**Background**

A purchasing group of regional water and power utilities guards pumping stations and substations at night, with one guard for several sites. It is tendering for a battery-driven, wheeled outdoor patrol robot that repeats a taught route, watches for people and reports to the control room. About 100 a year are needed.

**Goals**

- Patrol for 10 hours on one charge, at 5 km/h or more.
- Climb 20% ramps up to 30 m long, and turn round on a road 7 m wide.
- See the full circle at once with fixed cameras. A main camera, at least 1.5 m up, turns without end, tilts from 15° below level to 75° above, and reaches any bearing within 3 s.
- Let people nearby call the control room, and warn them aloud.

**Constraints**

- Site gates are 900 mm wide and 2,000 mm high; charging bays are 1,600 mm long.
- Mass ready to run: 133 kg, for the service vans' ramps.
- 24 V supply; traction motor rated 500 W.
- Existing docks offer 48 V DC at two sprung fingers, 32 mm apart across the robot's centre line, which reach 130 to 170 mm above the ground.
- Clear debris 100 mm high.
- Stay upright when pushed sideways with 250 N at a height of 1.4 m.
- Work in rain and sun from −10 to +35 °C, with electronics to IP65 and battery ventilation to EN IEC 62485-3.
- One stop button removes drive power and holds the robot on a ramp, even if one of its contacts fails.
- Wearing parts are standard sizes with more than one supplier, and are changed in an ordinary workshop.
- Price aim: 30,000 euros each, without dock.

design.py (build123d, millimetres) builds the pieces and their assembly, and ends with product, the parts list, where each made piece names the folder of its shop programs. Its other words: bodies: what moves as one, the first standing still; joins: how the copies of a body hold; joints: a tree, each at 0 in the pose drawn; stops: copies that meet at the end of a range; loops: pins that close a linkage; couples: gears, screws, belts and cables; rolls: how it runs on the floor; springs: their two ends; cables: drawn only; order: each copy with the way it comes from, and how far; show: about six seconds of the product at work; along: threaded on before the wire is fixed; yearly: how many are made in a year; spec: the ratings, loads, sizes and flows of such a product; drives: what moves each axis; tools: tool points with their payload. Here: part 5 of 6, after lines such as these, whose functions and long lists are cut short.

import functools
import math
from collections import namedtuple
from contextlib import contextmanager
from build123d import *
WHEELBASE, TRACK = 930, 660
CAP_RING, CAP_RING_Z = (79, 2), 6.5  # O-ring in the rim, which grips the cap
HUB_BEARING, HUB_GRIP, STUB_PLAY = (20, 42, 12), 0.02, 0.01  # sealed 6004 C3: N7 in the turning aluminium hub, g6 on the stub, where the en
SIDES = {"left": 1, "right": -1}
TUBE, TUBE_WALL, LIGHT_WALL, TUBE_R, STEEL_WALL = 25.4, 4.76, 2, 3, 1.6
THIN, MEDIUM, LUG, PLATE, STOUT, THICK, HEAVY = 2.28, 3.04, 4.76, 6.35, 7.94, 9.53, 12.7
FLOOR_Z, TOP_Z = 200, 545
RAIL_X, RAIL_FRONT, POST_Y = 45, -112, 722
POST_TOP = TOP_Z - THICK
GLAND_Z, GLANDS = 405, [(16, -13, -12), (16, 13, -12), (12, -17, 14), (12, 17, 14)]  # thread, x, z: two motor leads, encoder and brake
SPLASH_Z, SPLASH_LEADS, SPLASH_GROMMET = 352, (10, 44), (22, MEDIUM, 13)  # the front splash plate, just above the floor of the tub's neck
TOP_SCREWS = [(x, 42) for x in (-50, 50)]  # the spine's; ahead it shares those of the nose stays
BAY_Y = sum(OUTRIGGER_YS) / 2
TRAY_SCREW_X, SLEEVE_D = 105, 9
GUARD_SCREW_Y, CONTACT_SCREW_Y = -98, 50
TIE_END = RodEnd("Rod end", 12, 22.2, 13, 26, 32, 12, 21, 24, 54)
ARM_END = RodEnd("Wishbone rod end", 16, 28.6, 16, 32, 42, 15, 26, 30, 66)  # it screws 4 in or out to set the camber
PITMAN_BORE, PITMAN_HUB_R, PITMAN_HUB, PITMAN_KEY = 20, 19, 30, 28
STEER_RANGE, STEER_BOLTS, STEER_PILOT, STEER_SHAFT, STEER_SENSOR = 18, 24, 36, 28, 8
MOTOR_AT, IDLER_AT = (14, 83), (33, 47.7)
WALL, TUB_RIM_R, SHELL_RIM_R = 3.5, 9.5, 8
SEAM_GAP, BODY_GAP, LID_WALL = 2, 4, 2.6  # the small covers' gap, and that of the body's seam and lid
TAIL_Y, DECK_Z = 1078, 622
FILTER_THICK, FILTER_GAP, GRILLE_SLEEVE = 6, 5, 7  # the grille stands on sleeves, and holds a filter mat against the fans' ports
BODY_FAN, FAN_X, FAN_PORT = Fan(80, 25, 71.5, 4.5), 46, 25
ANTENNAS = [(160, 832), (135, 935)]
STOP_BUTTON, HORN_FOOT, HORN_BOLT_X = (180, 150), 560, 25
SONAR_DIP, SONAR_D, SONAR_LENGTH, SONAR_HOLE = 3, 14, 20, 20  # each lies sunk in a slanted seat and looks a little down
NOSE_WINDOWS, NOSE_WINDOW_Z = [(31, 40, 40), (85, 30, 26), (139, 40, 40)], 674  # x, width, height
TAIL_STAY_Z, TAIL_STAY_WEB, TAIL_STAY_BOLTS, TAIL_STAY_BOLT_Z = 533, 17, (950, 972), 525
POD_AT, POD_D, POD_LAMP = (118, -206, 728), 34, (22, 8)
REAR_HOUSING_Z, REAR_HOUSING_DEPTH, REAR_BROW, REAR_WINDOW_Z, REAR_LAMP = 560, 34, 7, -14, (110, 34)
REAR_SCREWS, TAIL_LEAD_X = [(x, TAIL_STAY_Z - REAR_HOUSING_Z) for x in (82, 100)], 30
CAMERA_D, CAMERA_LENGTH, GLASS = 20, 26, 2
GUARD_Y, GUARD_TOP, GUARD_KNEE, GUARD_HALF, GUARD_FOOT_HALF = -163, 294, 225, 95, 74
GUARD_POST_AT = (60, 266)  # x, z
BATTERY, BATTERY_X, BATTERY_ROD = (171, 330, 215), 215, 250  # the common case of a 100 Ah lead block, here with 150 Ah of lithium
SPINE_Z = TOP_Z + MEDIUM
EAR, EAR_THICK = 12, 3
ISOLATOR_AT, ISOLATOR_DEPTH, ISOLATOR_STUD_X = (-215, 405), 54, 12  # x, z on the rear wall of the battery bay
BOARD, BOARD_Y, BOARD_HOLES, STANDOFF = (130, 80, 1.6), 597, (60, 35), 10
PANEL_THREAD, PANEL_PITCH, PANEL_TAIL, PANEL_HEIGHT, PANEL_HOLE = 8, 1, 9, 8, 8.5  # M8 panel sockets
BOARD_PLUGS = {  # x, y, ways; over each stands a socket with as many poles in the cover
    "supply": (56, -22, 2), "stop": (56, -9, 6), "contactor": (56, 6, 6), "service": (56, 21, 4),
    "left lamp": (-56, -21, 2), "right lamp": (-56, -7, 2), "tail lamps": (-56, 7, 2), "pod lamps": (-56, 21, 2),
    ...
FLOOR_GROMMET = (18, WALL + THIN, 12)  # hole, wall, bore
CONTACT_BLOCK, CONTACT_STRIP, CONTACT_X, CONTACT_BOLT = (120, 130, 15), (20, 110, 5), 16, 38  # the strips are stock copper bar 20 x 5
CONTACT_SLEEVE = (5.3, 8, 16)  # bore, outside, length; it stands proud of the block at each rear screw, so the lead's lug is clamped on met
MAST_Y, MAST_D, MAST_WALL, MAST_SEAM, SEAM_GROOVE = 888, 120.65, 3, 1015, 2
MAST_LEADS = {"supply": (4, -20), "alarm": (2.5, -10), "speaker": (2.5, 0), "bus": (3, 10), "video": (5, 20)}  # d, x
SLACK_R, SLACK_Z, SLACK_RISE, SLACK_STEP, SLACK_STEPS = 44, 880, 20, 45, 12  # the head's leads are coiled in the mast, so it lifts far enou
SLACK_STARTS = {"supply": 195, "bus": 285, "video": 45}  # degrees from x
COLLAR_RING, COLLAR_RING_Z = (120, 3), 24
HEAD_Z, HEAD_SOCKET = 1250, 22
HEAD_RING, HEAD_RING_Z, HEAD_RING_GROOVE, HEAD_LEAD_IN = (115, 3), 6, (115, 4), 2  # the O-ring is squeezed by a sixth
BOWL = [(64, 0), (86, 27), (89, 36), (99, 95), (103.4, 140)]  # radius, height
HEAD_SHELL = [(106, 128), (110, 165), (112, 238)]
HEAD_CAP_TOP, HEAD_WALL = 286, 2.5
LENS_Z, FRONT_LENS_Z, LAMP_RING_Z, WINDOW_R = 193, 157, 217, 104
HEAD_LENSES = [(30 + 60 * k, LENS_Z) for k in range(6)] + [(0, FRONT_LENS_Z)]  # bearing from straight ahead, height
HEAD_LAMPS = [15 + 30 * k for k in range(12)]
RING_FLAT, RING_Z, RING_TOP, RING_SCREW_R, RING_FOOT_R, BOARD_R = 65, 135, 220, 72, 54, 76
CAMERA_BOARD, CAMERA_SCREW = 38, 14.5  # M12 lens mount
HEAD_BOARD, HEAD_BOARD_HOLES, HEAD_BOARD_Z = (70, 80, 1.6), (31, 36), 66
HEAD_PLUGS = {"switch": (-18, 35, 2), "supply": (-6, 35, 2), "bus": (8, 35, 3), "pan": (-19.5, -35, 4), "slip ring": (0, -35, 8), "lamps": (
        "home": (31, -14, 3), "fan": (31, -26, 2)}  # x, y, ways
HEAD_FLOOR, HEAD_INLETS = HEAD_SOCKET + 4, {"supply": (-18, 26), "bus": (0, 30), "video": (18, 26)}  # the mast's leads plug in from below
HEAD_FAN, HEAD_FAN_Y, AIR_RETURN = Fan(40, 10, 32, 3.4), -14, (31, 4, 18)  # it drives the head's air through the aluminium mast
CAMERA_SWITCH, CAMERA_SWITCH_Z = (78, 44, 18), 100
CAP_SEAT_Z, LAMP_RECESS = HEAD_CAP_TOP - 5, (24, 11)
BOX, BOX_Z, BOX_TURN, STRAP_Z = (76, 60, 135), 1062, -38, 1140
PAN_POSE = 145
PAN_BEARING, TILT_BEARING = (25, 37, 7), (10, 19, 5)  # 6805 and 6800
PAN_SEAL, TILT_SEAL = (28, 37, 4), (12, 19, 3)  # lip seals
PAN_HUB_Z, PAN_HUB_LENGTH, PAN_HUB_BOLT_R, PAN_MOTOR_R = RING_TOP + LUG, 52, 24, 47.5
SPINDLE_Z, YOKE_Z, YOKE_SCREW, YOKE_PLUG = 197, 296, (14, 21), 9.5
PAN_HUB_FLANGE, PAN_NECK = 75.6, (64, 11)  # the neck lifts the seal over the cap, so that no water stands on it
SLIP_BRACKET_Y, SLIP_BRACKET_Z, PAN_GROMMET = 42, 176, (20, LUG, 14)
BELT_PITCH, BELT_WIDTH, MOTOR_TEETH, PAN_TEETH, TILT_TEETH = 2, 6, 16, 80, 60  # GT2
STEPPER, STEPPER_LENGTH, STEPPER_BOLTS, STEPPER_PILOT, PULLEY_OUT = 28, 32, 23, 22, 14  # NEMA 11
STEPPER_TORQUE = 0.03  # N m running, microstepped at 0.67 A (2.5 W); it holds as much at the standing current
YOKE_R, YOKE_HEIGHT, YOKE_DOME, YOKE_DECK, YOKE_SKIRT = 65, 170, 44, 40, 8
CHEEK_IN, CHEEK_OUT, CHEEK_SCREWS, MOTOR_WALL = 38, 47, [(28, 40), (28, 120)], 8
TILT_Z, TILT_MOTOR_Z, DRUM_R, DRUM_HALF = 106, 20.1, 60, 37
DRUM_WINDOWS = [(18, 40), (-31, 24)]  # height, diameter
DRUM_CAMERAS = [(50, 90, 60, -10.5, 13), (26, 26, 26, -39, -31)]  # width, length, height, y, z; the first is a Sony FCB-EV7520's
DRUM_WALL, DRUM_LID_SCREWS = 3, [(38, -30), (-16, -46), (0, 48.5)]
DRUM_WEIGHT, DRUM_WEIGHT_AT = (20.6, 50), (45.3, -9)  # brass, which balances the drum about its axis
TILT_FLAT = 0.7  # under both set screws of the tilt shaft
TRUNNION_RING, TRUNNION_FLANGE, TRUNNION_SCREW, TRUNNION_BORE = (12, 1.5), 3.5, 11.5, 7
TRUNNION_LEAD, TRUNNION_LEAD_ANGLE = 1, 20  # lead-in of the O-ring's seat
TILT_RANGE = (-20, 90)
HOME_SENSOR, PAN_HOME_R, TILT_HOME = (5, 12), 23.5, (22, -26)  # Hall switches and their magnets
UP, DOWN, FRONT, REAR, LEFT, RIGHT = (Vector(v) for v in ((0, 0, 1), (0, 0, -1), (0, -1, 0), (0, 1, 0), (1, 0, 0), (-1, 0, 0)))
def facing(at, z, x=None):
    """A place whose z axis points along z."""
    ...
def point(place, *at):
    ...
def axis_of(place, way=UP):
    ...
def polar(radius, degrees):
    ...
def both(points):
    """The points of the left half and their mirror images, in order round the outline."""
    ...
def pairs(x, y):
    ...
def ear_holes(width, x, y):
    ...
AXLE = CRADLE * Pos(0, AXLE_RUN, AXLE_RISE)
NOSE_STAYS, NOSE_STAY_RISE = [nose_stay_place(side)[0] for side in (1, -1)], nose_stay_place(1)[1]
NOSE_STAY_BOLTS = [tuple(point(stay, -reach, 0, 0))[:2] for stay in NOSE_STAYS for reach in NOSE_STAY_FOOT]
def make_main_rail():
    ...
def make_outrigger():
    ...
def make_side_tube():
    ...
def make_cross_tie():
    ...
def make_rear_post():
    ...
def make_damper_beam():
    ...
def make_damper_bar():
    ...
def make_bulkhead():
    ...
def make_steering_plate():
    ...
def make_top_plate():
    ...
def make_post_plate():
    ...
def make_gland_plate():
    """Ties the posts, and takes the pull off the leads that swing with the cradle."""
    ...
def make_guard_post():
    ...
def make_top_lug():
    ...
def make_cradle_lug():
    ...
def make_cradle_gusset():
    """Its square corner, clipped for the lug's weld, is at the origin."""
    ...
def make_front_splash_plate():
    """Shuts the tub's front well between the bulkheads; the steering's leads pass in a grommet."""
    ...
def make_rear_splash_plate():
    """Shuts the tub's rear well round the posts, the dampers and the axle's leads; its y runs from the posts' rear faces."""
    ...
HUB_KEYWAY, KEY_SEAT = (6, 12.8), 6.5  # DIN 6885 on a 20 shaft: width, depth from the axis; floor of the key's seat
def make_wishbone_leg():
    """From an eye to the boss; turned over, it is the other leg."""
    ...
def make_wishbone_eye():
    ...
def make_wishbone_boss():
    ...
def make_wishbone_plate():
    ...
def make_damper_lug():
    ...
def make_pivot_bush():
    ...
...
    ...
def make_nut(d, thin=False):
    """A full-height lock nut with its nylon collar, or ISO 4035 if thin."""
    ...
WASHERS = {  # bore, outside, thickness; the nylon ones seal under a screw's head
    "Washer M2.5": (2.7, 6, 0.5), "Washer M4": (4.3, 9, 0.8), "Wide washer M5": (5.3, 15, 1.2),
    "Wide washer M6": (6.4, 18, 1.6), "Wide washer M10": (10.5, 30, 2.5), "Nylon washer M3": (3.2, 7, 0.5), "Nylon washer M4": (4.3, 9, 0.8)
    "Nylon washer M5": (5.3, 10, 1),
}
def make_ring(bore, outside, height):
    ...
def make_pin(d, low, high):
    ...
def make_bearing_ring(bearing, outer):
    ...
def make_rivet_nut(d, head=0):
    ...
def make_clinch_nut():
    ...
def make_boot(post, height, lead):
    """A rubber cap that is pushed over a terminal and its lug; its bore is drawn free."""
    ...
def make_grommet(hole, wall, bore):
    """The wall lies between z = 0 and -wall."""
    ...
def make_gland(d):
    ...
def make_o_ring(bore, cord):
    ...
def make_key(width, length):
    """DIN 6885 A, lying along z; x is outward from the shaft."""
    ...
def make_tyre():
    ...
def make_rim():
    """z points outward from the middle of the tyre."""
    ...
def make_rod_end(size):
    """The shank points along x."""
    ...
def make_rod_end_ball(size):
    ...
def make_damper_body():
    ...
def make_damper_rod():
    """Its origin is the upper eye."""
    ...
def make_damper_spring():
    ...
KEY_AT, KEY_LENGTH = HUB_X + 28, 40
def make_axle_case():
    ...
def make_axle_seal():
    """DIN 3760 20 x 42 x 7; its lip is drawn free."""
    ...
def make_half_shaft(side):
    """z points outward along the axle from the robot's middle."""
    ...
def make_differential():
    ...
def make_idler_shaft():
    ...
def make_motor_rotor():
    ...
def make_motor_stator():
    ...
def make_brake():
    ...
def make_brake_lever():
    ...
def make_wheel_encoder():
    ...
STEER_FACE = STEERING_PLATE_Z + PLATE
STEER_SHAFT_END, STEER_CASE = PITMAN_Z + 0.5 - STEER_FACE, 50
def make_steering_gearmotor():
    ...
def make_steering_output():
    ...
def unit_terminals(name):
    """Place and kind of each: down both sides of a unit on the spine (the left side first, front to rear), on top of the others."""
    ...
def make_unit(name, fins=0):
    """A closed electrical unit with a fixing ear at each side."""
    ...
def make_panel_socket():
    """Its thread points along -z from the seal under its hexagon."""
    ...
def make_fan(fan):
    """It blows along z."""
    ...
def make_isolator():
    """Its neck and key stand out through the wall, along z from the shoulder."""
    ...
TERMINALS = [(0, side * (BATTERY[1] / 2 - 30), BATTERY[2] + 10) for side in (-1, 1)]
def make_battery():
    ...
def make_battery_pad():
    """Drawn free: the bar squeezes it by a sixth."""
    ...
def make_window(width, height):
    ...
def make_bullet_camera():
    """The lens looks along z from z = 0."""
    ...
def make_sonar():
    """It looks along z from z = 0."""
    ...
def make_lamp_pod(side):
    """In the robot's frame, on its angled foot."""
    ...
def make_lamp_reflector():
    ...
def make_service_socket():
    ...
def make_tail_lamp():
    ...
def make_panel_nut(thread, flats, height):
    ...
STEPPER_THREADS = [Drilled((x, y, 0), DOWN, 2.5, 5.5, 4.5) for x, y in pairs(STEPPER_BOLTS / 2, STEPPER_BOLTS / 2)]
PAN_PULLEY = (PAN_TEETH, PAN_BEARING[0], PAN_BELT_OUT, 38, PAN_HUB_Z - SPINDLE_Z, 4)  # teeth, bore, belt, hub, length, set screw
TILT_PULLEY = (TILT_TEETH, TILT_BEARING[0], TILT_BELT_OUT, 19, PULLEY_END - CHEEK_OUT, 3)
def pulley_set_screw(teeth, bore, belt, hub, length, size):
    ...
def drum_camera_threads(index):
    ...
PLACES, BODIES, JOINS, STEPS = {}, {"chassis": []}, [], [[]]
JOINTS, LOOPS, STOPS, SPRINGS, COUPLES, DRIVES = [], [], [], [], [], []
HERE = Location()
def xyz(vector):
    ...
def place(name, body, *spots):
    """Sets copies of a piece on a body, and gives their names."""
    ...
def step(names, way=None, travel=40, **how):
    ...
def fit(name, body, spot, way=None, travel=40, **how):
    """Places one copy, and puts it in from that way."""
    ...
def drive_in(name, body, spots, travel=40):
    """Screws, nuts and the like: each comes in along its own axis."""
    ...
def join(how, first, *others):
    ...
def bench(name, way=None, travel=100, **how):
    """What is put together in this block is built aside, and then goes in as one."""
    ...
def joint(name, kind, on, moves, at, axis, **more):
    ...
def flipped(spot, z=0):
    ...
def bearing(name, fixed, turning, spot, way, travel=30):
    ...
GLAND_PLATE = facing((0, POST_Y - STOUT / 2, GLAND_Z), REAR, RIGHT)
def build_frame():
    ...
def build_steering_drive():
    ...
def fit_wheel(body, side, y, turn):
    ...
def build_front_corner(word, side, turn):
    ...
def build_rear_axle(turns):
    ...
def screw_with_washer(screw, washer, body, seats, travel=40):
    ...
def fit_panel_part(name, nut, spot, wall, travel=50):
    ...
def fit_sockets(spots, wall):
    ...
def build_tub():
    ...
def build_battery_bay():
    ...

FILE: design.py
def build_spine():
    with bench("spine", UP, 260):
        spine = fit("Spine", "chassis", Pos(0, 0, TOP_Z))
        join("press", spine, *(fit("Standoff M3x10", "chassis", Pos(x, y, TOP_Z), DOWN, 20) for x, y in STANDOFFS))
        join("press", spine, *(fit("Stud M4x12", "chassis", Pos(x, y, TOP_Z), DOWN, 20) for x, y in SPINE_STUDS))
        lips = [facing((side * SPINE_SIDE, y, TAIL_STAY_BOLT_Z), LEFT * side) for side in (1, -1) for y in TAIL_STAY_BOLTS]
        join("press", spine, *drive_in("Clinch nut M5", "chassis", [flipped(lip, -MEDIUM) for lip in lips], 10))
        fit("Controller board", "chassis", Pos(0, BOARD_Y, TOP_Z + STANDOFF), UP)
        drive_in("Cap screw M3x8", "chassis", [Pos(x, y, TOP_Z + STANDOFF + BOARD[2]) for x, y in STANDOFFS], 15)
        fit("Board gasket", "chassis", Pos(0, BOARD_Y, SPINE_Z), UP)
        with bench("board cover", UP):
            fit("Board cover", "chassis", Pos(0, BOARD_Y, SPINE_Z))
            fit_sockets([Pos(0, BOARD_Y, SPINE_Z) * Pos(at) for at in BOARD_SOCKETS], HEAD_WALL)
        for name, _, x, y in SPINE_UNIT_SPOTS:
            fit(name, "chassis", Pos(x, y, SPINE_Z), UP)
        drive_in("Lock nut M4", "chassis", [Pos(x, y, SPINE_Z + EAR_THICK) for x, y in SPINE_STUDS], 15)
        fit("Mast plate", "chassis", Pos(0, 0, POST_TOP), DOWN)
        with bench("mast", UP):
            flange = fit("Mast flange", "chassis", MAST * Pos(0, 0, SPINE_Z))
            lower = fit("Lower mast", "chassis", MAST * Pos(0, 0, MAST_FOOT), UP)
            join("weld", flange, lower)
            splice = fit("Mast splice", "chassis", MAST * Pos(0, 0, MAST_SEAM), UP, 60)
            with bench("upper mast", UP, 60):
                upper = fit("Upper mast", "chassis", MAST * Pos(0, 0, MAST_SEAM + SEAM_GROOVE / 2))
                join("glue", upper, fit("Mast top", "chassis", MAST * Pos(0, 0, HEAD_Z), UP))
            join("glue", splice, lower, upper)
            join("press", flange, fit("Mast bung", "chassis", MAST * Pos(0, 0, SPINE_Z), DOWN, 20))
        drive_in("Cap screw M8x35", "chassis", [MAST * Pos(x, y, MAST_FOOT) for x, y in MAST_BOLTS])
        drive_in("Lock nut M8", "chassis", [flipped(MAST * Pos(x, y, POST_TOP)) for x, y in MAST_BOLTS], 20)
    drive_in("Cap screw M6x12", "chassis", [Pos(x, y, SPINE_Z) for x, y in TOP_SCREWS], 20)
    drive_in("Cap screw M8x25", "chassis", [Pos(x, y, SPINE_Z) for x, y in SEAT_SCREWS], 30)
    drive_in("Cap screw M5x12", "chassis", [lip * Pos(0, 0, MEDIUM) for lip in lips], 15)
    for stay in NOSE_STAYS:
        fit("Nose stay", "chassis", stay, path=[xyz(UP * 12), xyz(REAR * 20), xyz(UP * 23), xyz(REAR * 90), xyz(UP * 300)])
    drive_in("Cap screw M6x16", "chassis", [Pos(x, y, SPINE_Z + MEDIUM) for x, y in NOSE_STAY_BOLTS], 20)
    drive_in("Tapping screw 4.2x16", "chassis", [flipped(foot, -WALL - MEDIUM) for foot in NOSE_STAY_FEET], 20)


def build_covers():
    fit("Seam gasket", "chassis", HERE, UP, 820)
    with bench("upper shell", UP, 820):
        shell = fit("Upper shell", "chassis", HERE)
        join("crimp", shell, *drive_in("Rivet nut M5", "chassis", TAIL_NUTS + LID_NUTS, 20))
        for x, y in both(ANTENNAS):
            fit_panel_part("Antenna", "Thin nut M10", Pos(x, y, DECK_Z), WALL)
        foot = MAST * Pos(0, 0, DECK_Z + SEAM_GAP)
        with bench("mast collar", UP):
            collar = fit("Mast collar", "chassis", foot)
            join("glue", collar, *drive_in("Collar gasket", "chassis", [flipped(foot)], 10))
            fit("O-ring 120x3", "chassis", foot * Pos(0, 0, COLLAR_RING_Z), UP)
        drive_in("Tapping screw 4.2x13", "chassis", [flipped(MAST * Pos(x, y, DECK_Z - WALL)) for x, y in COLLAR_SCREWS], 20)
    for nuts, travel in ((SEAM_NUTS, 20), (TAIL_NUTS, 80)):
        screw_with_washer("Button screw M5x16", "Wide washer M5", "chassis", [spot * Pos(0, 0, BODY_GAP + WALL) for spot in nuts], travel)
    fit("Lid gasket", "chassis", HERE, UP, 300)
    with bench("lid", UP, 200):
        lid = fit("Lid", "chassis", HERE)
        for name, spot in (("Horn plate", HORN_PLACE), ("Button plate", STOP_PLACE)):
            join("glue", lid, fit(name, "chassis", flipped(spot, -LID_WALL), -axis_of(spot), 20))
        drive_in("Horn grommet", "chassis", [HORN_PLACE * Pos(0, 0, -LID_WALL)], 15)
        fit("Horn", "chassis", HORN_PLACE, UP)
        drive_in("Cap screw M6x20", "chassis", [flipped(HORN_PLACE * Pos(x, 0, 0), -LID_WALL - MEDIUM) for x in (-HORN_BOLT_X, HORN_BOLT_X)], 25)
        fit_panel_part("Stop button", "Panel nut", STOP_PLACE, LID_WALL + MEDIUM)
    screw_with_washer("Button screw M5x16", "Wide washer M5", "chassis", [spot * Pos(0, 0, BODY_GAP + LID_WALL) for spot in LID_NUTS], 20)
    drive_in("Mast grommet", "chassis", [facing((0, MAST_Y + MAST_D / 2, INTERCOM_LEAD_Z), REAR)], 15)
    fit("Intercom gasket", "chassis", HERE, REAR)
    with bench("intercom", REAR):
        housing = fit("Intercom housing", "chassis", HERE)
        join("glue", housing, *drive_in("Speaker", "chassis", [SPEAKER_PLACE], 25))
        fit_panel_part("Alarm button", "Panel nut", BUTTON_PLACE, HEAD_WALL)
    ways = [Vector(p.X, p.Y - MAST_Y, 0).normalized() for p in INTERCOM_FEET]
    screw_with_washer("Cap screw M3x10", "Nylon washer M3", "chassis", [facing(p + way * INTERCOM_PAD, way) for p, way in zip(INTERCOM_FEET, ways)], 90)
    box = fit("Accessory box", "chassis", BOX_PLACE, axis_of(BOX_PLACE, FRONT))
    join("tie", fit("Box strap", "chassis", BOX_PLACE * Pos(0, 0, STRAP_Z - BOX_Z), in_place="tied"), box, "Upper mast-1")


HEAD = MAST * Pos(0, 0, HEAD_Z)
YOKE = HEAD * Pos(0, 0, YOKE_Z) * Rot(0, 0, PAN_POSE)
DRUM = YOKE * Pos(0, 0, TILT_Z)


def head_inlet(name):
    return flipped(HEAD * Pos(*HEAD_INLETS[name], HEAD_SOCKET))


def fit_stepper(axis, on, face, wall, **way_in):
    """A stepper with its pulley, screwed through a wall; gives its two copies."""
    motor = place("Stepper", on, face) + place("Stepper rotor", f"{axis} rotor", face)
    step(motor, **way_in)
    screw_with_washer("Cap screw M2.5x8" if wall < 5 else "Cap screw M2.5x12", "Washer M2.5", on, [face * Pos(h.at[0], h.at[1], wall) for h in STEPPER_THREADS], 14)
    joint(f"{axis} rotor", "hinge", on, f"{axis} rotor", face.position, axis_of(face))
    return motor


def fit_belt_drive(axis, on, body, motor, face, pulley, seat, flat=0):
    teeth, bore, belt, *_ = pulley
    hole, rated = pulley_set_screw(*pulley), STEPPER_TORQUE * teeth / MOTOR_TEETH
    wheel = fit(f"{axis.title()} pulley", body, seat, axis_of(seat))
    drive_in(f"Set screw M{hole.d}x5", body, [seat * facing((bore / 2 - flat + 5, 0, hole.at[2]), LEFT)], 10)
    middle = point(seat, 0, 0, belt)
    loop = fit(f"{axis.title()} belt", on, facing(middle, axis_of(seat), point(face, 0, 0, PULLEY_OUT) - middle), in_place="threaded")
    COUPLES.append({"follows": f"{axis} rotor", "drive": axis, "between": [motor[1], wheel], "belt": loop})
    DRIVES.append({"joint": axis, "by": motor, "rated": round(rated, 2), "peak": round(1.4 * rated, 2), "speed": 70})

def build_head():
    fit("Head bowl", "chassis", HEAD)
    fit_sockets([head_inlet(name) for name in HEAD_INLETS], HEAD_FLOOR - HEAD_SOCKET)
    fit("Head fan", "chassis", flipped(HEAD * Pos(0, HEAD_FAN_Y, HEAD_FLOOR + HEAD_FAN.thick)), UP, 120)
    drive_in("Tapping screw 2.9x16", "chassis", [HEAD * Pos(x, y, HEAD_FLOOR + HEAD_FAN.thick) for x, y in HEAD_FAN_SCREWS], 20)
    fit("Bowl gasket", "chassis", HEAD * Pos(0, 0, BOWL[-1][1]), UP)
    fit("Head board", "chassis", HEAD * Pos(0, 0, HEAD_BOARD_Z), UP, 80)
    drive_in("Tapping screw 2.9x9.5", "chassis", [HEAD * Pos(x, y, HEAD_BOARD_Z + HEAD_BOARD[2]) for x, y in pairs(*HEAD_BOARD_HOLES)], 15)
    fit("Camera switch", "chassis", HEAD * Pos(0, 0, CAMERA_SWITCH_Z), UP)
    drive_in("Tapping screw 2.9x9.5", "chassis", [HEAD * Pos(x, y, CAMERA_SWITCH_Z + EAR_THICK) for x, y in ear_holes(CAMERA_SWITCH[0], 0, 0)], 15)
    ring = fit("Camera ring", "chassis", HEAD, UP)
    join("press", ring, *drive_in("Insert M4x8", "chassis", [HEAD * Pos(x, y, RING_TOP) for x, y in CAP_SCREWS], 15))  # melted in
    drive_in("Tapping screw 4.2x13", "chassis", [HEAD * Pos(x, y, RING_Z + 4) for x, y in RING_FEET], 100)
    for b, z in HEAD_LENSES:
        board = HEAD * lens_place(b, z, BOARD_R)
        fit("Board camera", "chassis", board, axis_of(board) + UP * 0.2 * (z < LENS_Z), 15)
        drive_in("Tapping screw 2.2x6.5", "chassis", [board * Pos(side * CAMERA_SCREW, side * CAMERA_SCREW * (z == LENS_Z), 1.6) for side in (-1, 1)], 10)
    with bench("pan drive", UP):
        fit("Pan plate", "chassis", HEAD * Pos(0, 0, RING_TOP))
        drive_in("Pan grommet", "chassis", [HEAD * Pos(-PAN_MOTOR_R, 0, PAN_HUB_Z)], 15)
        with bench("pan hub", UP):
            hub = fit("Pan hub", "chassis", HEAD * Pos(0, 0, PAN_HUB_Z))
            rings = [bearing("Pan bearing", "chassis", "yoke", HEAD * Pos(0, 0, PAN_HUB_Z), DOWN)]
            fit("Pan spacer", "yoke", HEAD * Pos(0, 0, PAN_HUB_Z + PAN_BEARING[2]), UP, 70)
            rings.append(bearing("Pan bearing", "chassis", "yoke", HEAD * Pos(0, 0, PAN_HUB_Z + PAN_HUB_LENGTH - PAN_BEARING[2]), UP))
            join("press", hub, fit("Pan seal", "chassis", HEAD * Pos(0, 0, PAN_HUB_Z + PAN_HUB_LENGTH + PAN_NECK[1] - PAN_SEAL[2]), UP, 15))
        drive_in("Sunk screw M4x12", "chassis", [flipped(HEAD * Pos(x, y, RING_TOP + 0.1)) for x, y in PAN_HUB_BOLTS], 20)
        spindle = fit("Pan spindle", "yoke", YOKE * Pos(0, 0, SPINDLE_Z - YOKE_Z), UP, 100)
        join("press", hub, *(r[0] for r in rings))
        join("glue", spindle, rings[0][1])
        join("press", spindle, rings[1][1])
        face = flipped(HEAD * Pos(PAN_MOTOR_R, 0, PAN_HUB_Z))
        motor = fit_stepper("pan", "chassis", face, LUG, path=[xyz(UP * 5), xyz(LEFT * 4.6), xyz(UP * 14.2), xyz(LEFT * 60)])
        fit_belt_drive("pan", "chassis", "yoke", motor, face, PAN_PULLEY, flipped(HEAD * Pos(0, 0, PAN_HUB_Z)) * Rot(0, 0, 180))
        slip = place("Slip ring stator", "chassis", HEAD * Pos(0, 0, SPINDLE_Z - 27)) + place("Slip ring rotor", "yoke", HEAD * Pos(0, 0, SPINDLE_Z - 1))
        step(slip, DOWN)
        join("glue", spindle, slip[1])
        underside = PAN_HUB_Z - PULLEY_OUT - BELT_WIDTH / 2 - 1.5
        join("glue", "Pan pulley-1", *drive_in("Magnet 6x3", "yoke", [flipped(HEAD * Pos(0, PAN_HOME_R, underside))]))
        with bench("slip ring bracket", DOWN, 60):
            bracket = fit("Slip ring bracket", "chassis", HEAD * Pos(0, 0, SLIP_BRACKET_Z))
            join("glue", bracket, slip[0], fit("Home sensor", "chassis", HEAD * Pos(0, PAN_HOME_R, underside - 4.5 - HOME_SENSOR[1]), UP))
        drive_in("Tapping screw 2.9x13", "chassis", [HEAD * Pos(0, y, PAN_HUB_Z) for y in (-SLIP_BRACKET_Y, SLIP_BRACKET_Y)], 20)
    with bench("head shell", UP, 180):
        shell = fit("Head shell", "chassis", HEAD)
        join("glue", shell, *drive_in("Head window", "chassis", [HEAD * lens_place(b, z, WINDOW_R) for b, z in HEAD_LENSES], 15))
        join("glue", shell, *drive_in("Infrared lamp", "chassis", [HEAD * lens_place(b, LAMP_RING_Z, HEAD_SHELL[-1][0] - 1) for b in HEAD_LAMPS], 15))
    fit("Cap gasket", "chassis", HEAD * Pos(0, 0, HEAD_SHELL[-1][1] - SEAM_GAP), UP, 80)
    join("glue", hub, fit("Hub gasket", "chassis", HEAD * Pos(0, 0, PAN_HUB_Z + PAN_HUB_LENGTH), UP))
    fit("Head cap", "chassis", HEAD, UP, 80)
    screw_with_washer("Cap screw M4x70", "Nylon washer M4", "chassis", [HEAD * Pos(x, y, CAP_SEAT_Z) for x, y in CAP_SCREWS], 80)
    joint("pan", "hinge", "chassis", "yoke", YOKE.position, UP)


def build_pan_tilt_camera():
    left = axis_of(YOKE, LEFT)
    yoke = fit("Yoke", "yoke", YOKE, UP)
    screw_with_washer("Cap screw M4x12", "Washer M4", "yoke", [YOKE * Pos(x, y, YOKE_FLOOR) for x, y in YOKE_SCREWS], 55)
    drive_in("Blanking plug", "yoke", [YOKE * Pos(x, y, YOKE_DECK) for x, y in YOKE_SCREWS], 15)
    face = YOKE * facing((CHEEK_IN, 0, TILT_MOTOR_Z), LEFT, UP)
    motor = fit_stepper("tilt", "yoke", face, MOTOR_WALL, way=-left, travel=100)
    join("glue", yoke, fit("Home sensor", "yoke", DRUM * facing((CHEEK_IN + HOME_SENSOR[1], *TILT_HOME), RIGHT), left, 20))
    join("press", yoke, fit("Tilt seal", "yoke", DRUM * facing(LEFT * (CHEEK_IN + TILT_SEAL[2]), RIGHT), -left, 15))
    with bench("drum", UP, 140):
        drum = fit("Camera drum", "drum", DRUM)
        fit("Counterweight", "drum", DRUM * facing((DRUM_PAD, *DRUM_WEIGHT_AT), RIGHT), -left, 70)
        screw_with_washer("Cap screw M4x12", "Nylon washer M4", "drum", [DRUM * facing((DRUM_PAD + DRUM_BOSS, *DRUM_WEIGHT_AT), LEFT)], 25)
        join("glue", drum, *drive_in("Magnet 6x3", "drum", [DRUM * facing((DRUM_HALF - DRUM_WALL, *TILT_HOME), RIGHT)], 70))
        for index, (name, (width, _, _, y, z)) in enumerate(zip(("Zoom camera", "Thermal camera"), DRUM_CAMERAS)):
            spot = DRUM * Pos(0, y, z)
            fit(name, "drum", spot, -left, 60)
            screw_with_washer("Cap screw M3x8", "Nylon washer M3", "drum", [spot * facing(Vector(h.at) + LEFT * DRUM_BOSS, LEFT) for h in drum_camera_threads(index)], 25)
        for name, (z, _) in zip(("Zoom window", "Thermal window"), DRUM_WINDOWS):
            join("glue", drum, *drive_in(name, "drum", [DRUM * facing((0, GLASS + 1 - DRUM_FACE, z), FRONT)], 10))
        fit("Drum gasket", "drum", DRUM * Plane.YZ.offset(DRUM_LID - DRUM_HALF).location, -left)
        lid = fit("Drum lid", "drum", DRUM, -left)
        seats = [DRUM * facing((DRUM_LID - LID_SCREW_PAD - DRUM_HALF, y, z), RIGHT) for y, z in DRUM_LID_SCREWS]
        screw_with_washer("Cap screw M3x8", "Nylon washer M3", "drum", seats, 15)
        join("glue", lid, bearing("Tilt bearing", "drum", "yoke", DRUM * facing(RIGHT * (DRUM_HALF - LID_BEARING), LEFT), -left, 15)[0])
        join("press", lid, fit("Tilt seal", "drum", DRUM * facing(RIGHT * (DRUM_HALF - TILT_SEAL[2]), RIGHT), -left, 15))
    trunnion = DRUM * facing(RIGHT * CHEEK_OUT, LEFT, UP)
    fit("O-ring 12x1.5", "yoke", trunnion * Pos(0, 0, TRUNNION_LEAD + 0.7 * TRUNNION_RING[1]), -left, 15)
    fit("Tilt trunnion", "yoke", trunnion, -left)
    drive_in("Tapping screw 2.9x9.5", "yoke", [flipped(trunnion * Pos(h.at)) for h in TRUNNION_HOLES], 15)
    fit("Tilt shaft", "drum", DRUM * facing((0, 0, 0), LEFT, REAR), left, 60)
    join("glue", yoke, bearing("Tilt bearing", "yoke", "drum", DRUM * facing(LEFT * (CHEEK_OUT - TILT_BEARING[2]), LEFT), left, 25)[0])
    drive_in("Set screw M5x8", "drum", [DRUM * facing(DRUM_SET_SCREW, REAR)], 60)
    fit_belt_drive("tilt", "yoke", "drum", motor, face, TILT_PULLEY, DRUM * facing((CHEEK_OUT, 0, 0), LEFT, REAR), TILT_FLAT)
    for turn in (0, 180):
        spot = YOKE * Rot(0, 0, turn)
        fit("Cheek gasket", "yoke", spot * Plane.YZ.offset(CHEEK_OUT).location, axis_of(spot, LEFT))
        fit("Cheek cover", "yoke", spot, axis_of(spot, LEFT))
        seats = [spot * facing((CHEEK_OUT + CHEEK_SCREW_PAD, y, z), LEFT) for y, z in both(CHEEK_SCREWS)]
        screw_with_washer("Tapping screw 2.9x9.5", "Nylon washer M3", "yoke", seats, 30)
    joint("tilt", "hinge", "yoke", "drum", DRUM.position, -left, range=list(TILT_RANGE))


WHEEL_TURNS = {"front left": 190, "front right": 20, "rear left": 0, "rear right": 30}
build_frame()
build_steering_drive()
for word, side in SIDES.items():
    build_front_corner(word, side, WHEEL_TURNS[f"front {word}"])
build_rear_axle({word: WHEEL_TURNS[f"rear {word}"] for word in SIDES})
fit("Guard", "chassis", facing((0, GUARD_Y, (GUARD_TOP + GUARD_KNEE) / 2), REAR, DOWN), FRONT, 100)
drive_in("Button screw M6x12", "chassis", [flipped(Pos(x, GUARD_SCREW_Y, FLOOR_Z - TUBE - THIN)) for x in (-RAIL_X, RAIL_X)], 20)
drive_in("Button screw M6x12", "chassis", [facing((x, GUARD_Y, z), FRONT) for x, z in both([GUARD_POST_AT])], 20)
build_tub()
build_battery_bay()
WHEELS = [[f"{end} {word} wheel", fit_wheel(f"{end} {word} wheel", side, y, WHEEL_TURNS[f"{end} {word}"])] for end, y in (("front", 0), ("rear", WHEELBASE)) for word, side in SIDES.items()]
build_spine()
build_covers()
fit("O-ring 115x3", "chassis", HEAD * Pos(0, 0, HEAD_RING_Z), UP, 25)
with bench("head", UP, 60):
    build_head()
    build_pan_tilt_camera()
screw_with_washer("Cap screw M5x16", "Nylon washer M5", "chassis", [HEAD * seat for seat in HEAD_SCREW_SEATS], 30)


CABLES = []
RED_LEAD, BLACK_LEAD, DATA_LEAD = "#b3261e rubber", "black rubber", "#2f5fa8 rubber"
On = namedtuple("On", "body at")


def cable(d, finish, *way, bend=5):
    """A cable along straight runs, its corners rounded to so many diameters. A point is on the chassis unless On names its body."""
    way = [On(p.body, Vector(p.at)) if isinstance(p, On) else On("chassis", Vector(p)) for p in way]
    runs = [b.at - a.at for a, b in zip(way, way[1:])]
    legs = [0, *(bend * d * math.tan(math.radians(a.get_angle(b)) / 2) for a, b in zip(runs, runs[1:])), 0]
    room = [min(1, 0.98 * run.length / (a + b + 1e-6)) for run, a, b in zip(runs, legs, legs[1:])]
    through = [(way[0].body, way[0].at, runs[0])]
    for k, (body, at) in enumerate(way[1:-1], 1):
        leg = legs[k] * min(room[k - 1 : k + 1])
        through += [(body, at + run.normalized() * leg * sign, run) for run, sign in ((runs[k - 1], -1), (runs[k], 1))]
    through.append((way[-1].body, way[-1].at, runs[-1]))
    apart = [b for a, b in zip(through[1:], through[2:-1]) if (b[1] - a[1]).length > d and (b[1] - through[-1][1]).length > d]
    kept = through[:1] + through[1:2] * (len(through) > 2 and (through[1][1] - through[0][1]).length > d) + apart + through[-1:]
    CABLES.append({"d": d, "finish": finish, "through": [[body, xyz(at), xyz(run.normalized())] for body, at, run in kept]})


def out_of(spot, straight, depth=0):
    """A cable's end and its first corner, along a place's z axis."""
    return [point(spot, 0, 0, depth), point(spot, 0, 0, depth + straight)]


def socket(unit, number, straight=30, copy=0):
    spot, (_, height) = unit_terminals(unit)[number]
    return out_of(PLACES[unit][copy] * spot, straight, height)


def plug(name, straight=22):
    """A socket in the controller board's cover."""
    return out_of(PLACES["Panel socket"][list(BOARD_PLUGS).index(name)], straight, PANEL_HEIGHT)


def head_plug(name, straight):
    return out_of(PLACES["Head board"][0] * Pos(*HEAD_PLUGS[name][:2], HEAD_BOARD[2]), straight)


def link(d, finish, start, *between, end):
    cable(d, finish, *start, *between, *end[::-1])


def in_head(*points):
    return [point(HEAD, *p) for p in points]


def up_the_mast(name, lane=0):
    """Round the spine's edge in that lane, in under it and up through the mast's bung."""
    _, x = MAST_LEADS[name]
    return [(lane, 770, 575), (lane, 810, 492)] * bool(lane) + [(x, MAST_Y, z) for z in (492, 600, 700)]


def to_the_head(name):
    """A lead's end from its socket under the head down through its spare turns in the mast."""
    turns = [point(MAST, *polar(SLACK_R, SLACK_STARTS[name] + k * SLACK_STEP), SLACK_Z + k * SLACK_RISE) for k in range(SLACK_STEPS + 1)]
    return [*out_of(head_inlet(name), 80, PANEL_HEIGHT), *turns[::-1]]


def wire_power():
    left, right = (lambda k, copy=copy: out_of(PLACES["Battery"][copy] * Pos(TERMINALS[k]), 54) for copy in (0, 1))
    link(8, BLACK_LEAD, left(0), end=right(0))
    link(8, RED_LEAD, left(1), end=socket("Main fuse", 0, 105))
    studs = [out_of(flipped(PLACES["Isolator"][0] * Pos(x, 0, 0)), 62, ISOLATOR_DEPTH) for x in (ISOLATOR_STUD_X, -ISOLATOR_STUD_X)]
    link(8, RED_LEAD, socket("Main fuse", 1, 105), (-165, 600, 510), end=studs[0])
    link(8, RED_LEAD, studs[1], (-110, 545, 492), end=socket("Fuse block", 5, 242))
    link(8, RED_LEAD, socket("Fuse block", 2, 70), end=socket("Contactor", 2, 40))
    link(8, RED_LEAD, socket("Contactor", 0, 40), end=socket("Fuse block", 0, 70))
    link(8, RED_LEAD, socket("Fuse block", 3, 95), end=socket("Drive controller", 6, 75))
    link(8, BLACK_LEAD, right(1), end=socket("Fuse block", 4, 226))
    link(8, BLACK_LEAD, socket("Fuse block", 1, 112), end=socket("Drive controller", 5, 92))
    link(10, BLACK_LEAD, socket("Charger", 0, 60), end=socket("Fuse block", 7, 85))
    link(7, BLACK_LEAD, socket("Fuse block", 8, 70), (120, 568, 316), (118, 372, 316), end=socket("Steering driver", 3, 70))
    link(7, BLACK_LEAD, socket("Fuse block", 9, 45), (118, 540, 291), (116, 448, 297), end=socket("Converter", 7, 45))
    for side, finish, number in ((1, RED_LEAD, 2), (-1, BLACK_LEAD, 1)):
        stud = Vector(side * CONTACT_X, BAY_Y + CONTACT_BOLT - 4, FLOOR_Z - TUBE + 5)
        link(4, finish, [stud, (side * 3, BAY_Y, stud.Z)], (side * 3, BAY_Y, 300), end=socket("Charger", number, 26))
    riser = lambda x, y: [(x, y, 490), (x, y, 555)]
    link(4, BLACK_LEAD, socket("Converter", 0, 235), *riser(150, 350), (150, 200, 579), end=socket("Navigation computer", 5, 55))
    link(4, BLACK_LEAD, socket("Converter", 1, 235), *riser(144, 370), (144, 330, 579), end=socket("Video computer", 5, 50))
    link(4, BLACK_LEAD, socket("Converter", 2, 235), (140, 390, 490), end=socket("Video computer", 3, 48, copy=1))
    link(4, BLACK_LEAD, socket("Converter", 5, 225), (140, 404, 480), (140, 468, 500), end=socket("Router", 0, 58))
    link(5, BLACK_LEAD, socket("Converter", 4, 235), (150, 404, 490), (150, 510, 530), (140, 570, 614), end=plug("supply"))
    link(4, BLACK_LEAD, socket("Converter", 3, 240), (20, 480, 505), (0, 760, 505), *up_the_mast("supply"), end=to_the_head("supply"))
    link(3, BLACK_LEAD, plug("precharge"), (-140, 636, 614), (-140, 626, 492), (-20, 612, 470), end=socket("Fuse block", 6, 190))
    link(4, BLACK_LEAD, plug("contactor"), (132, 600, 614), (132, 580, 490), (100, 520, 470), end=socket("Contactor", 1, 150))
    link(4, BLACK_LEAD, out_of(flipped(STOP_PLACE), 50, 34), (175, 300, 600), (150, 570, 616), end=plug("stop", 24))
    for name, (x, y, _) in BOARD_PLUGS.items():
        cable(2, BLACK_LEAD, point(PLACES["Panel socket"][list(BOARD_PLUGS).index(name)], 0, 0, -PANEL_TAIL), point(PLACES["Controller board"][0], x, y, BOARD[2]))


def wire_drives():
    def on_axle(*points):
        return [On("cradle", point(AXLE, *p)) for p in points]

    y, z = MOTOR_AT
    glands = [[point(GLAND_PLATE, x, height, out) for out in (-110, -30, 62)] for _, x, height in GLANDS]
    for finish, number, gland, x in ((RED_LEAD, 7, glands[0], 8), (BLACK_LEAD, 4, glands[1], -20)):
        link(8, finish, socket("Drive controller", number, 120), *gland, end=on_axle((x, y - 43, z - 26), (x, y - 110, z - 66)))
    link(5, BLACK_LEAD, socket("Drive controller", 1, 225), (60, 440, 490), (150, 610, 500), (150, 648, 620), end=plug("brake feed", 28))
    link(5, BLACK_LEAD, plug("brake", 18), (136, 630, 610), (136, 622, 490), (20, 560, 450), *glands[3], end=on_axle((-100, y - 36, z - 21), (-100, y - 70, z - 45), (-30, y - 110, z - 55)))
    link(4, DATA_LEAD, socket("Drive controller", 2, 148), (-12, 430, 410), *glands[2], end=on_axle((-129, y - 19, z - 11), (-129, y - 38, z - 22), (-108, y - 76, z - 42), (-10, y - 105, z - 44)))
    through = lambda x: [(SPLASH_LEADS[0] + x, SPLASH_LEADS[1], z) for z in (400, STEER_FACE + STEER_CASE + 4)]
    link(6, BLACK_LEAD, socket("Steering driver", 0, 150), (20, 150, 410), through(2.5)[0], end=out_of(Pos(SPLASH_LEADS[0] + 2.5, SPLASH_LEADS[1], STEER_FACE + STEER_CASE), 20, 8))
    link(4, DATA_LEAD, socket("Steering driver", 1, 140), (0, 150, 402), *through(-3.5), end=out_of(facing((SPLASH_LEADS[0] - 3.5, 17, STEER_FACE + STEER_CASE + 4), REAR), 8))
    link(4, DATA_LEAD, plug("drives"), (-134, 545, 614), (-134, 530, 492), (-99, 380, 480), end=socket("Drive controller", 0, 130))
    link(3, DATA_LEAD, socket("Drive controller", 3, 25), (40, 318, 287), end=socket("Steering driver", 2, 45))


def wire_body():
    for k, camera in enumerate(PLACES["Bullet camera"][:6]):
        side, row = (1, -1)[k % 2], k // 2
        link(3, BLACK_LEAD, out_of(flipped(camera), 30, CAMERA_LENGTH), (side * (135 - 8 * row), 30, 600), end=socket("Navigation computer", 2 - row + 6 * (k % 2), 42 - 8 * row))
    for k, camera in enumerate(PLACES["Bullet camera"][6:]):
        link(3, BLACK_LEAD, out_of(flipped(camera), 80, CAMERA_LENGTH), (-118, 992, 566 + 5 * k), (-128, 720, 566 + 5 * k), (-128 - 6 * k, 660, 596),
                end=socket("Video computer", 11 - k, 37 + 6 * k, copy=1))
    for k, sonar in enumerate(PLACES["Sonar"]):
        side = (1, -1)[k % 2]
        bend = [(side * 14, -128, 590), (side * 18, -80, 604)] * (k < 2)
        link(3, BLACK_LEAD, out_of(flipped(sonar), 12, SONAR_LENGTH), *bend, (side * (150 + 3 * k), 60, 590), (side * (150 + 3 * k), 530, 612), end=plug(f"sonar {k + 1}", 20))
    for (word, side), foot in zip(SIDES.items(), LAMP_FEET):
        link(4, BLACK_LEAD, out_of(flipped(foot), 30, 14), (side * 170, 90, 592), (side * 168, 550, 620), end=plug(f"{word} lamp", 28))
    for side, hole, lamp in zip((1, -1), POD_LEADS, PLACES["Pod lamp"]):
        link(2, BLACK_LEAD, [lamp.position, point(hole, 0, 0, -2), point(hole, 0, -9, -16)], (side * 100, -60, 650), (side * 110, 40, 612), (side * 110, 600, 622),
                end=plug("pod lamps", 30))
    for lamp in PLACES["Tail lamp"]:
        side = math.copysign(1, lamp.position.X)
        hole = rear_housing_place(side * TAIL_LEAD_X, REAR_WINDOW_Z)
        link(2, BLACK_LEAD, out_of(flipped(lamp), 10, 12), (side * TAIL_LEAD_X, TAIL_Y + 14, REAR_HOUSING_Z + 14), point(hole, 0, 0, 14), point(hole, 0, 0, -72),
                (-112, 975, 590), (-112, 650, 612), end=plug("tail lamps", 20))
    link(4, BLACK_LEAD, out_of(flipped(HORN_PLACE * Pos(1.5, 0, 0)), 131, -96), (150, 480, 606), (156, 440, 490), end=socket("Converter", 6, 215))
    link(2.5, DATA_LEAD, out_of(flipped(HORN_PLACE * Pos(-2.2, 0, 0)), 126, -96), (128, 500, 612), (128, 330, 604), end=socket("Video computer", 4, 36))
    link(3, DATA_LEAD, socket("Navigation unit", 1, 40), (120, 70, 565), end=socket("Navigation computer", 3, 56))
    link(3, DATA_LEAD, plug("computer", 16), (160, 545, 608), (160, 200, 579), end=socket("Navigation computer", 4, 66))
    for k, (unit, copy) in enumerate((("Video computer", 1), ("Video computer", 0), ("Navigation computer", 0))):
        link(5, DATA_LEAD, socket(unit, 6 if copy else 11, 52 + 8 * k, copy), end=socket("Router", 6 + k, 62 + 8 * k))
    for antenna, number, lane in zip(PLACES["Antenna"], (4, 5, 11, 10), (136, 128, -146, -154)):
        link(3, BLACK_LEAD, out_of(flipped(antenna), 28, 12), (lane, 760, 582), end=socket("Router", number, abs(lane) - 81))
    link(4, BLACK_LEAD, out_of(flipped(SOCKET_PLACE), 18, 20), (50, 1015, 528), (112, 1005, 570), (112, 670, 612), end=plug("service", 20))
    for fan in PLACES["Body fan"]:
        side = math.copysign(1, fan.position.X)
        corner = point(GRILLE_PLACE, 0, 0, -WALL - BODY_FAN.thick / 2) + LEFT * side * (FAN_X + BODY_FAN.size / 2)
        link(2, BLACK_LEAD, [corner, corner + LEFT * side * 22], (side * 112, 850, 490), (side * 136, 820, 500), (side * 136, 700, 610), end=plug("fans", 18))
    for name, x, start, end in (("speaker", 2, out_of(flipped(SPEAKER_PLACE), 18, 14), socket("Video computer", 5, 75, copy=1)),
            ("alarm", -2, out_of(flipped(BUTTON_PLACE), 10, 20), [*plug("alarm", 14), (0, 660, 606), (150, 670, 600)])):
        link(2.5, BLACK_LEAD, start, (x, start[1].Y, INTERCOM_LEAD_Z), (x, MAST_Y, INTERCOM_LEAD_Z), *up_the_mast(name, 162 + 2 * x)[::-1], end=end)
    gland = flipped(BOX_PLACE * Pos(-16, -MAST_D / 2 - BOX[1] / 2, 0))
    link(4, "light grey rubber", out_of(gland, 200, 16), (-72, 930, 770), (-25, 1085, 680), (0, 1150, 560), (0, 1110, 440), end=out_of(SOCKET_PLACE, 24, 50))


def wire_head():
    link(5, DATA_LEAD, socket("Router", 9, 90), *up_the_mast("video", -170), end=to_the_head("video"))
    link(3, DATA_LEAD, plug("head", 16), (110, 700, 600), *up_the_mast("bus", 148), end=to_the_head("bus"))
    tails = {name: out_of(flipped(head_inlet(name)), 16, PANEL_TAIL) for name in HEAD_INLETS}
    link(3, BLACK_LEAD, tails["supply"], *in_head((-8, 58, 50), (-6, 58, 90)), end=head_plug("supply", 22))
    link(3, DATA_LEAD, tails["bus"], *in_head((6, 58, 50), (8, 58, 90)), end=head_plug("bus", 22))
    link(3, DATA_LEAD, tails["video"], *in_head((20, 54, 52), (20, 50, 100), (20, 33, 124), (20, 33, 146)), end=socket("Camera switch", 10, 22))
    link(2.5, BLACK_LEAD, head_plug("switch", 40), *in_head((-18, 32, 144)), end=socket("Camera switch", 6, 20))
    x, y, _ = HEAD_PLUGS["fan"]
    link(2, BLACK_LEAD, in_head((HEAD_FAN.size / 2, y, HEAD_FLOOR + 5), (x + 20, y, HEAD_FLOOR + 5)), *in_head((x + 20, y, HEAD_BOARD_Z + 20)), end=head_plug("fan", 18))
    for (bearing, z), number in zip(HEAD_LENSES, (4, 5, 9, 7, 0, 1, 2)):
        inward = flipped(HEAD * lens_place(bearing, z, BOARD_R))
        link(2.5, DATA_LEAD, out_of(inward, 36), *[point(inward, 0, 0, 38) + DOWN * 28] * (z == LENS_Z), end=socket("Camera switch", number, 20))
    lamps = [out_of(flipped(lamp), 16, 6) for lamp in PLACES["Infrared lamp"]]
    for lamp, following in zip(lamps, lamps[1:]):
        link(3, BLACK_LEAD, lamp, end=following)
    link(3, BLACK_LEAD, lamps[0], *in_head((26, -88, 150), (26, -70, 100)), end=head_plug("lamps", 22))
    over_hub = PAN_HUB_Z + 22
    link(3, BLACK_LEAD, in_head((PAN_MOTOR_R, -STEPPER / 2, over_hub), (PAN_MOTOR_R, -40, over_hub)),
            *in_head((-22, -42, over_hub), (-PAN_MOTOR_R, 0, over_hub), (-PAN_MOTOR_R, 0, 200), (-28, -26, 145), (-26, -30, 115)), end=head_plug("pan", 24))
    stator = HEAD * Pos(0, 0, SPINDLE_Z - 27)
    link(3, BLACK_LEAD, out_of(flipped(stator * Pos(4, -3, 0)), 14), *in_head((6, -32, 140)), end=head_plug("slip ring", 40))
    for x, y, number in ((-2, -4, 3), (-2, 4, 8)):
        link(2.5, DATA_LEAD, out_of(flipped(stator * Pos(x, y, 0)), 14), end=socket("Camera switch", number, 14))
    link(2, BLACK_LEAD, out_of(flipped(PLACES["Home sensor"][0]), 30), *in_head((26, 26, 140), (30, 32, 118), (31, 32, 88)), end=head_plug("home", 20))
    turning = lambda *points: [On("yoke", point(YOKE, *p)) for p in points]
    rotor = SPINDLE_Z + 9 - YOKE_Z
    cable(2.5, BLACK_LEAD, *turning((-1.5, 2.5, rotor), (-1.5, 2.5, 7), (-14, 6, 20), (CHEEK_IN - STEPPER_LENGTH, 8, 28)))
    y, z = TILT_HOME[0], TILT_Z + TILT_HOME[1]
    cable(1.5, BLACK_LEAD, *turning((1, 2, rotor), (1, 2, 10), (-6, 22, 12), (CHEEK_IN - 3, 22, 12), (CHEEK_OUT + 7, 22, 12), (CHEEK_OUT + 11, y - 8, z), (CHEEK_IN + HOME_SENSOR[1], y, z)))
    lane, outside = -DRUM_CAMERAS[0][0] / 2 - 1.25, -CHEEK_OUT - 11  # between the zoom camera and the drum's lid; under the cheek cover
    ways = [(lane, 48, 4), (-8, 50, 10)], [(lane, 1, -31), (-6, -2, -31)]
    for y, way, (_, length, _, middle, _) in zip((-1.2, 1.2), ways, DRUM_CAMERAS):
        tilting = [On("drum", point(DRUM, *p)) for p in ((lane, y, 0), *way, (way[-1][0], middle + length / 2, way[-1][2]))]
        cable(2, DATA_LEAD, *turning((-1.5, y - 1.5, rotor), (-1.5, y - 1.5, 14), (outside, y, TILT_MOTOR_Z), (outside, y, TILT_Z)), *tilting, bend=3.5)


wire_power()
wire_drives()
wire_body()
wire_head()


# ================================================================ The robot
def copies(name, piece):
    return [spot * piece for spot in PLACES[name]]


if __name__ == "__main__":
    assembly = Compound(children=[
        *copies("Main rail", make_main_rail()),  # Main rail
        *copies("Bulkhead", make_bulkhead()),  # Bulkhead
        *copies("Steering plate", make_steering_plate()),  # Steering plate
        *copies("Guard post", make_guard_post()),  # Guard post
        *copies("Cross tie", make_cross_tie()),  # Cross tie
        *copies("Top plate", make_top_plate()),  # Top plate
        *copies("Damper beam", make_damper_beam()),  # Damper beam
        *copies("Top lug", make_top_lug()),  # Top lug
        *copies("Damper bar", make_damper_bar()),  # Damper bar
        *copies("Rear post", make_rear_post()),  # Rear post
        *copies("Post plate", make_post_plate()),  # Post plate
        *copies("Gland plate", make_gland_plate()),  # Gland plate
        *copies("Outrigger", make_outrigger()),  # Outrigger
        *copies("Side tube", make_side_tube()),  # Side tube
        *copies("Cradle lug", make_cradle_lug()),  # Cradle lug
        *copies("Cradle gusset", make_cradle_gusset()),  # Cradle gusset
        *copies("Front splash plate", make_front_splash_plate()),  # Front splash plate
        *copies("Rear splash plate", make_rear_splash_plate()),  # Rear splash plate
        *copies("Splash grommet", make_grommet(*SPLASH_GROMMET)),  # Splash grommet
        *copies("Rivet nut M6", make_rivet_nut(6)),  # Rivet nut M6
        *copies("Cable gland M16", make_gland(16)),  # Cable gland M16
        *copies("Cable gland M12", make_gland(12)),  # Cable gland M12
        *copies("Steering gearmotor", make_steering_gearmotor()),  # Steering gearmotor
        *copies("Steering output", make_steering_output()),  # Steering output
        *copies("Steering sensor", make_pin(36, 0, STEER_SENSOR)),  # Steering sensor
        *copies("Cap screw M6x16", make_cap_screw(6, 16)),  # Cap screw M6x16
        *copies("Key 6x28", make_key(HUB_KEYWAY[0], PITMAN_KEY)),  # Key 6x28
        *copies("Steering arm", make_steering_arm()),  # Steering arm
        *copies("Tie rod", make_tie_rod()),  # Tie rod
        *copies("Jam nut M12", make_nut(12, thin=True)),  # Jam nut M12
        *copies("Rod end", make_rod_end(TIE_END)),  # Rod end
        *copies("Rod end ball", make_rod_end_ball(TIE_END)),  # Rod end ball
        *copies("Cap screw M10x45", make_cap_screw(10, 45)),  # Cap screw M10x45
        *copies("Cap screw M6x12", make_cap_screw(6, 12)),  # Cap screw M6x12
        *copies("Wishbone leg", make_wishbone_leg()),  # Wishbone leg

        *copies("Wishbone eye", make_wishbone_eye()),  # Wishbone eye
        *copies("Wishbone boss", make_wishbone_boss()),  # Wishbone boss
        *copies("Pivot bush", make_pivot_bush()),  # Pivot bush
        *copies("Wishbone shaft", make_wishbone_shaft()),  # Wishbone shaft
        *copies("Jam nut M16", make_nut(16, thin=True)),  # Jam nut M16
        *copies("Wishbone rod end", make_rod_end(ARM_END)),  # Wishbone rod end
        *copies("Wishbone rod end ball", make_rod_end_ball(ARM_END)),  # Wishbone rod end ball
        *copies("Pivot keeper", make_pivot_keeper()),  # Pivot keeper
        *copies("Cap screw M5x10", make_cap_screw(5, 10)),  # Cap screw M5x10
        *copies("Damper body", make_damper_body()),  # Damper body
        *copies("Damper rod", make_damper_rod()),  # Damper rod
        *copies("Damper spring", make_damper_spring()),  # Damper spring
        *copies("Cap screw M10x50", make_cap_screw(10, 50)),  # Cap screw M10x50
        *copies("Lock nut M10", make_nut(10)),  # Lock nut M10
        *copies("Wishbone plate", make_wishbone_plate()),  # Wishbone plate
        *copies("Damper lug", make_damper_lug()),  # Damper lug
        *copies("Knuckle", make_knuckle()),  # Knuckle
        *copies("Stub axle", make_stub_axle()),  # Stub axle
        *copies("Axle washer", make_axle_washer()),  # Axle washer
        *copies("Cap screw M10x20", make_cap_screw(10, 20)),  # Cap screw M10x20
        *copies("Front hub", make_front_hub()),  # Front hub
        *copies("Hub bearing outer ring", make_bearing_ring(HUB_BEARING, outer=True)),  # Hub bearing outer ring
        *copies("Hub bearing inner ring", make_bearing_ring(HUB_BEARING, outer=False)),  # Hub bearing inner ring
        *copies("Bearing spacer", make_bearing_spacer()),  # Bearing spacer
        *copies("Cradle hoop", make_cradle_hoop()),  # Cradle hoop
        *copies("Cradle leg", make_cradle_leg()),  # Cradle leg
        *copies("Cradle beam", make_cradle_beam()),  # Cradle beam
        *copies("Cradle eye", make_cradle_eye()),  # Cradle eye
        *copies("Axle plate", make_axle_plate()),  # Axle plate
        *copies("Cradle pin", make_cradle_pin()),  # Cradle pin
        *copies("Lock nut M8", make_nut(8)),  # Lock nut M8
        *copies("Axle clamp", make_axle_clamp()),  # Axle clamp
        *copies("Axle case", make_axle_case()),  # Axle case
        *copies("Motor stator", make_motor_stator()),  # Motor stator
        *copies("Brake", make_brake()),  # Brake
        *copies("Brake lever", make_brake_lever()),  # Brake lever
        *copies("Wheel encoder", make_wheel_encoder()),  # Wheel encoder
        *copies("Axle bearing", make_ring(*HUB_BEARING)),  # Axle bearing
        *copies("Axle seal", make_axle_seal()),  # Axle seal
        *copies("Motor rotor", make_motor_rotor()),  # Motor rotor
        *copies("Idler shaft", make_idler_shaft()),  # Idler shaft
        *copies("Differential", make_differential()),  # Differential
        *copies("Left half shaft", make_half_shaft(1)),  # Left half shaft
        *copies("Right half shaft", make_half_shaft(-1)),  # Right half shaft
        *copies("Axle cap", make_axle_cap()),  # Axle cap
        *copies("Cap screw M8x65", make_cap_screw(8, 65)),  # Cap screw M8x65
        *copies("Motor cover", make_motor_cover()),  # Motor cover
        *copies("Cap screw M5x12", make_cap_screw(5, 12)),  # Cap screw M5x12
        *copies("Key 6x40", make_key(HUB_KEYWAY[0], KEY_LENGTH)),  # Key 6x40
        *copies("Rear hub", make_rear_hub()),  # Rear hub
        *copies("Guard", make_guard()),  # Guard
        *copies("Button screw M6x12", make_button_screw(6, 12)),  # Button screw M6x12
        *copies("Tub", make_tub()),  # Tub
        *copies("Rivet nut M5", make_rivet_nut(5, BODY_GAP)),  # Rivet nut M5
        *copies("Flush rivet nut M5", make_rivet_nut(5)),  # Flush rivet nut M5
        *copies("Sonar", make_sonar()),  # Sonar
        *copies("Front sonar seat", make_sonar_seat("Front")),  # Front sonar seat
        *copies("Corner sonar seat", make_sonar_seat("Corner")),  # Corner sonar seat
        *copies("Nose stay", make_nose_stay()),  # Nose stay
        *copies("Tail stay", make_tail_stay()),  # Tail stay
        *copies("Tapping screw 4.2x16", make_tapping_screw(4.2, 16)),  # Tapping screw 4.2x16
        *copies("Clinch nut M5", make_clinch_nut()),  # Clinch nut M5
        *copies("Lamp pod left", make_lamp_pod(1)),  # Lamp pod left
        *copies("Lamp reflector", make_lamp_reflector()),  # Lamp reflector
        *copies("Wide washer M10", make_ring(*WASHERS["Wide washer M10"])),  # Wide washer M10
        *copies("Thin nut M10", make_nut(10, thin=True)),  # Thin nut M10
        *copies("Lamp pod right", make_lamp_pod(-1)),  # Lamp pod right
        *copies("Fascia left", make_fascia(1)),  # Fascia left
        *copies("Fascia right", make_fascia(-1)),  # Fascia right
        *copies("Tapping screw 4.2x13", make_tapping_screw(4.2, 13)),  # Tapping screw 4.2x13
        *copies("Bullet camera", make_bullet_camera()),  # Bullet camera
        *copies("Large window", make_window(*NOSE_WINDOWS[0][1:])),  # Large window
        *copies("Small window", make_window(*NOSE_WINDOWS[1][1:])),  # Small window
        *copies("Pod lamp", make_pin(POD_LAMP[0], 0, POD_LAMP[1])),  # Pod lamp
        *copies("Rear housing", make_rear_housing()),  # Rear housing
        *copies("Tail lamp", make_tail_lamp()),  # Tail lamp
        *copies("Service socket", make_service_socket()),  # Service socket
        *copies("Panel nut", make_panel_nut(22, 26, 4)),  # Panel nut
        *copies("Isolator", make_isolator()),  # Isolator
        *copies("Vent grille", make_vent_grille()),  # Vent grille
        *copies("Air filter", make_air_filter()),  # Air filter
        *copies("Grille sleeve", make_ring(4.3, GRILLE_SLEEVE, FILTER_GAP)),  # Grille sleeve
        *copies("Isolator boot", make_boot(8, 14, 8)),  # Isolator boot
        *copies("Button screw M4x45", make_button_screw(4, 45)),  # Button screw M4x45
        *copies("Body fan", make_fan(BODY_FAN)),  # Body fan
        *copies("Shield spacer", make_shield_spacer()),  # Shield spacer
        *copies("Guard shield", make_guard_shield()),  # Guard shield
        *copies("Button screw M5x35", make_button_screw(5, 35)),  # Button screw M5x35
        *copies("Lock nut M5", make_nut(5)),  # Lock nut M5
        *copies("Floor sleeve", make_ring(6.4, SLEEVE_D, WALL)),  # Floor sleeve
        *copies("Battery tray", make_battery_tray()),  # Battery tray
        *copies("Stud M4x12", make_pin(4, 0, 12)),  # Stud M4x12
        *copies("Standoff M5x12", make_ring(5, PEG_D, 12)),  # Standoff M5x12
        *copies("Drive controller", make_unit("Drive controller")),  # Drive controller
        *copies("Charger", make_unit("Charger")),  # Charger
        *copies("Steering driver", make_unit("Steering driver")),  # Steering driver
        *copies("Converter", make_unit("Converter")),  # Converter
        *copies("Contactor", make_unit("Contactor")),  # Contactor
        *copies("Fuse block", make_unit("Fuse block")),  # Fuse block
        *copies("Lock nut M4", make_nut(4)),  # Lock nut M4
        *copies("Floor grommet", make_grommet(*FLOOR_GROMMET)),  # Floor grommet
        *copies("Battery", make_battery()),  # Battery
        *copies("Battery boot", make_boot(18, 10, 8)),  # Battery boot
        *copies("Battery pad", make_battery_pad()),  # Battery pad
        *copies("Battery rod", make_pin(6, -BATTERY_ROD, 0)),  # Battery rod
        *copies("Battery bar", make_battery_bar()),  # Battery bar
        *copies("Lock nut M6", make_nut(6)),  # Lock nut M6
        *copies("Contact block", make_contact_block()),  # Contact block
        *copies("Contact strip", make_contact_strip()),  # Contact strip
        *copies("Sunk screw M5x30", make_sunk_screw(5, 30)),  # Sunk screw M5x30
        *copies("Contact sleeve", make_ring(*CONTACT_SLEEVE)),  # Contact sleeve
        *copies("Wide washer M6", make_ring(*WASHERS["Wide washer M6"])),  # Wide washer M6
        *copies("Button screw M6x25", make_button_screw(6, 25)),  # Button screw M6x25
        *copies("Rim", make_rim()),  # Rim
        *copies("Tyre", make_tyre()),  # Tyre
        *copies("Cap screw M8x25", make_cap_screw(8, 25)),  # Cap screw M8x25
        *copies("O-ring 79x2", make_o_ring(*CAP_RING)),  # O-ring 79x2
        *copies("Wheel cap", make_wheel_cap()),  # Wheel cap
        *copies("Spine", make_spine()),  # Spine
        *copies("Standoff M3x10", make_ring(3, 4.2, STANDOFF)),  # Standoff M3x10
        *copies("Controller board", make_controller_board()),  # Controller board
        *copies("Cap screw M3x8", make_cap_screw(3, 8)),  # Cap screw M3x8
        *copies("Board gasket", make_board_gasket()),  # Board gasket
        *copies("Board cover", make_board_cover()),  # Board cover
        *copies("Panel socket", make_panel_socket()),  # Panel socket
        *copies("Socket nut", make_panel_nut(PANEL_THREAD, 10, 3)),  # Socket nut
        *copies("Navigation unit", make_unit("Navigation unit")),  # Navigation unit
        *copies("Navigation computer", make_unit("Navigation computer", fins=9)),  # Navigation computer
        *copies("Video computer", make_unit("Video computer", fins=9)),  # Video computer
        *copies("Router", make_unit("Router")),  # Router
        *copies("Main fuse", make_unit("Main fuse")),  # Main fuse
        *copies("Mast plate", make_mast_plate()),  # Mast plate
        *copies("Mast flange", make_mast_flange()),  # Mast flange
        *copies("Lower mast", make_lower_mast()),  # Lower mast
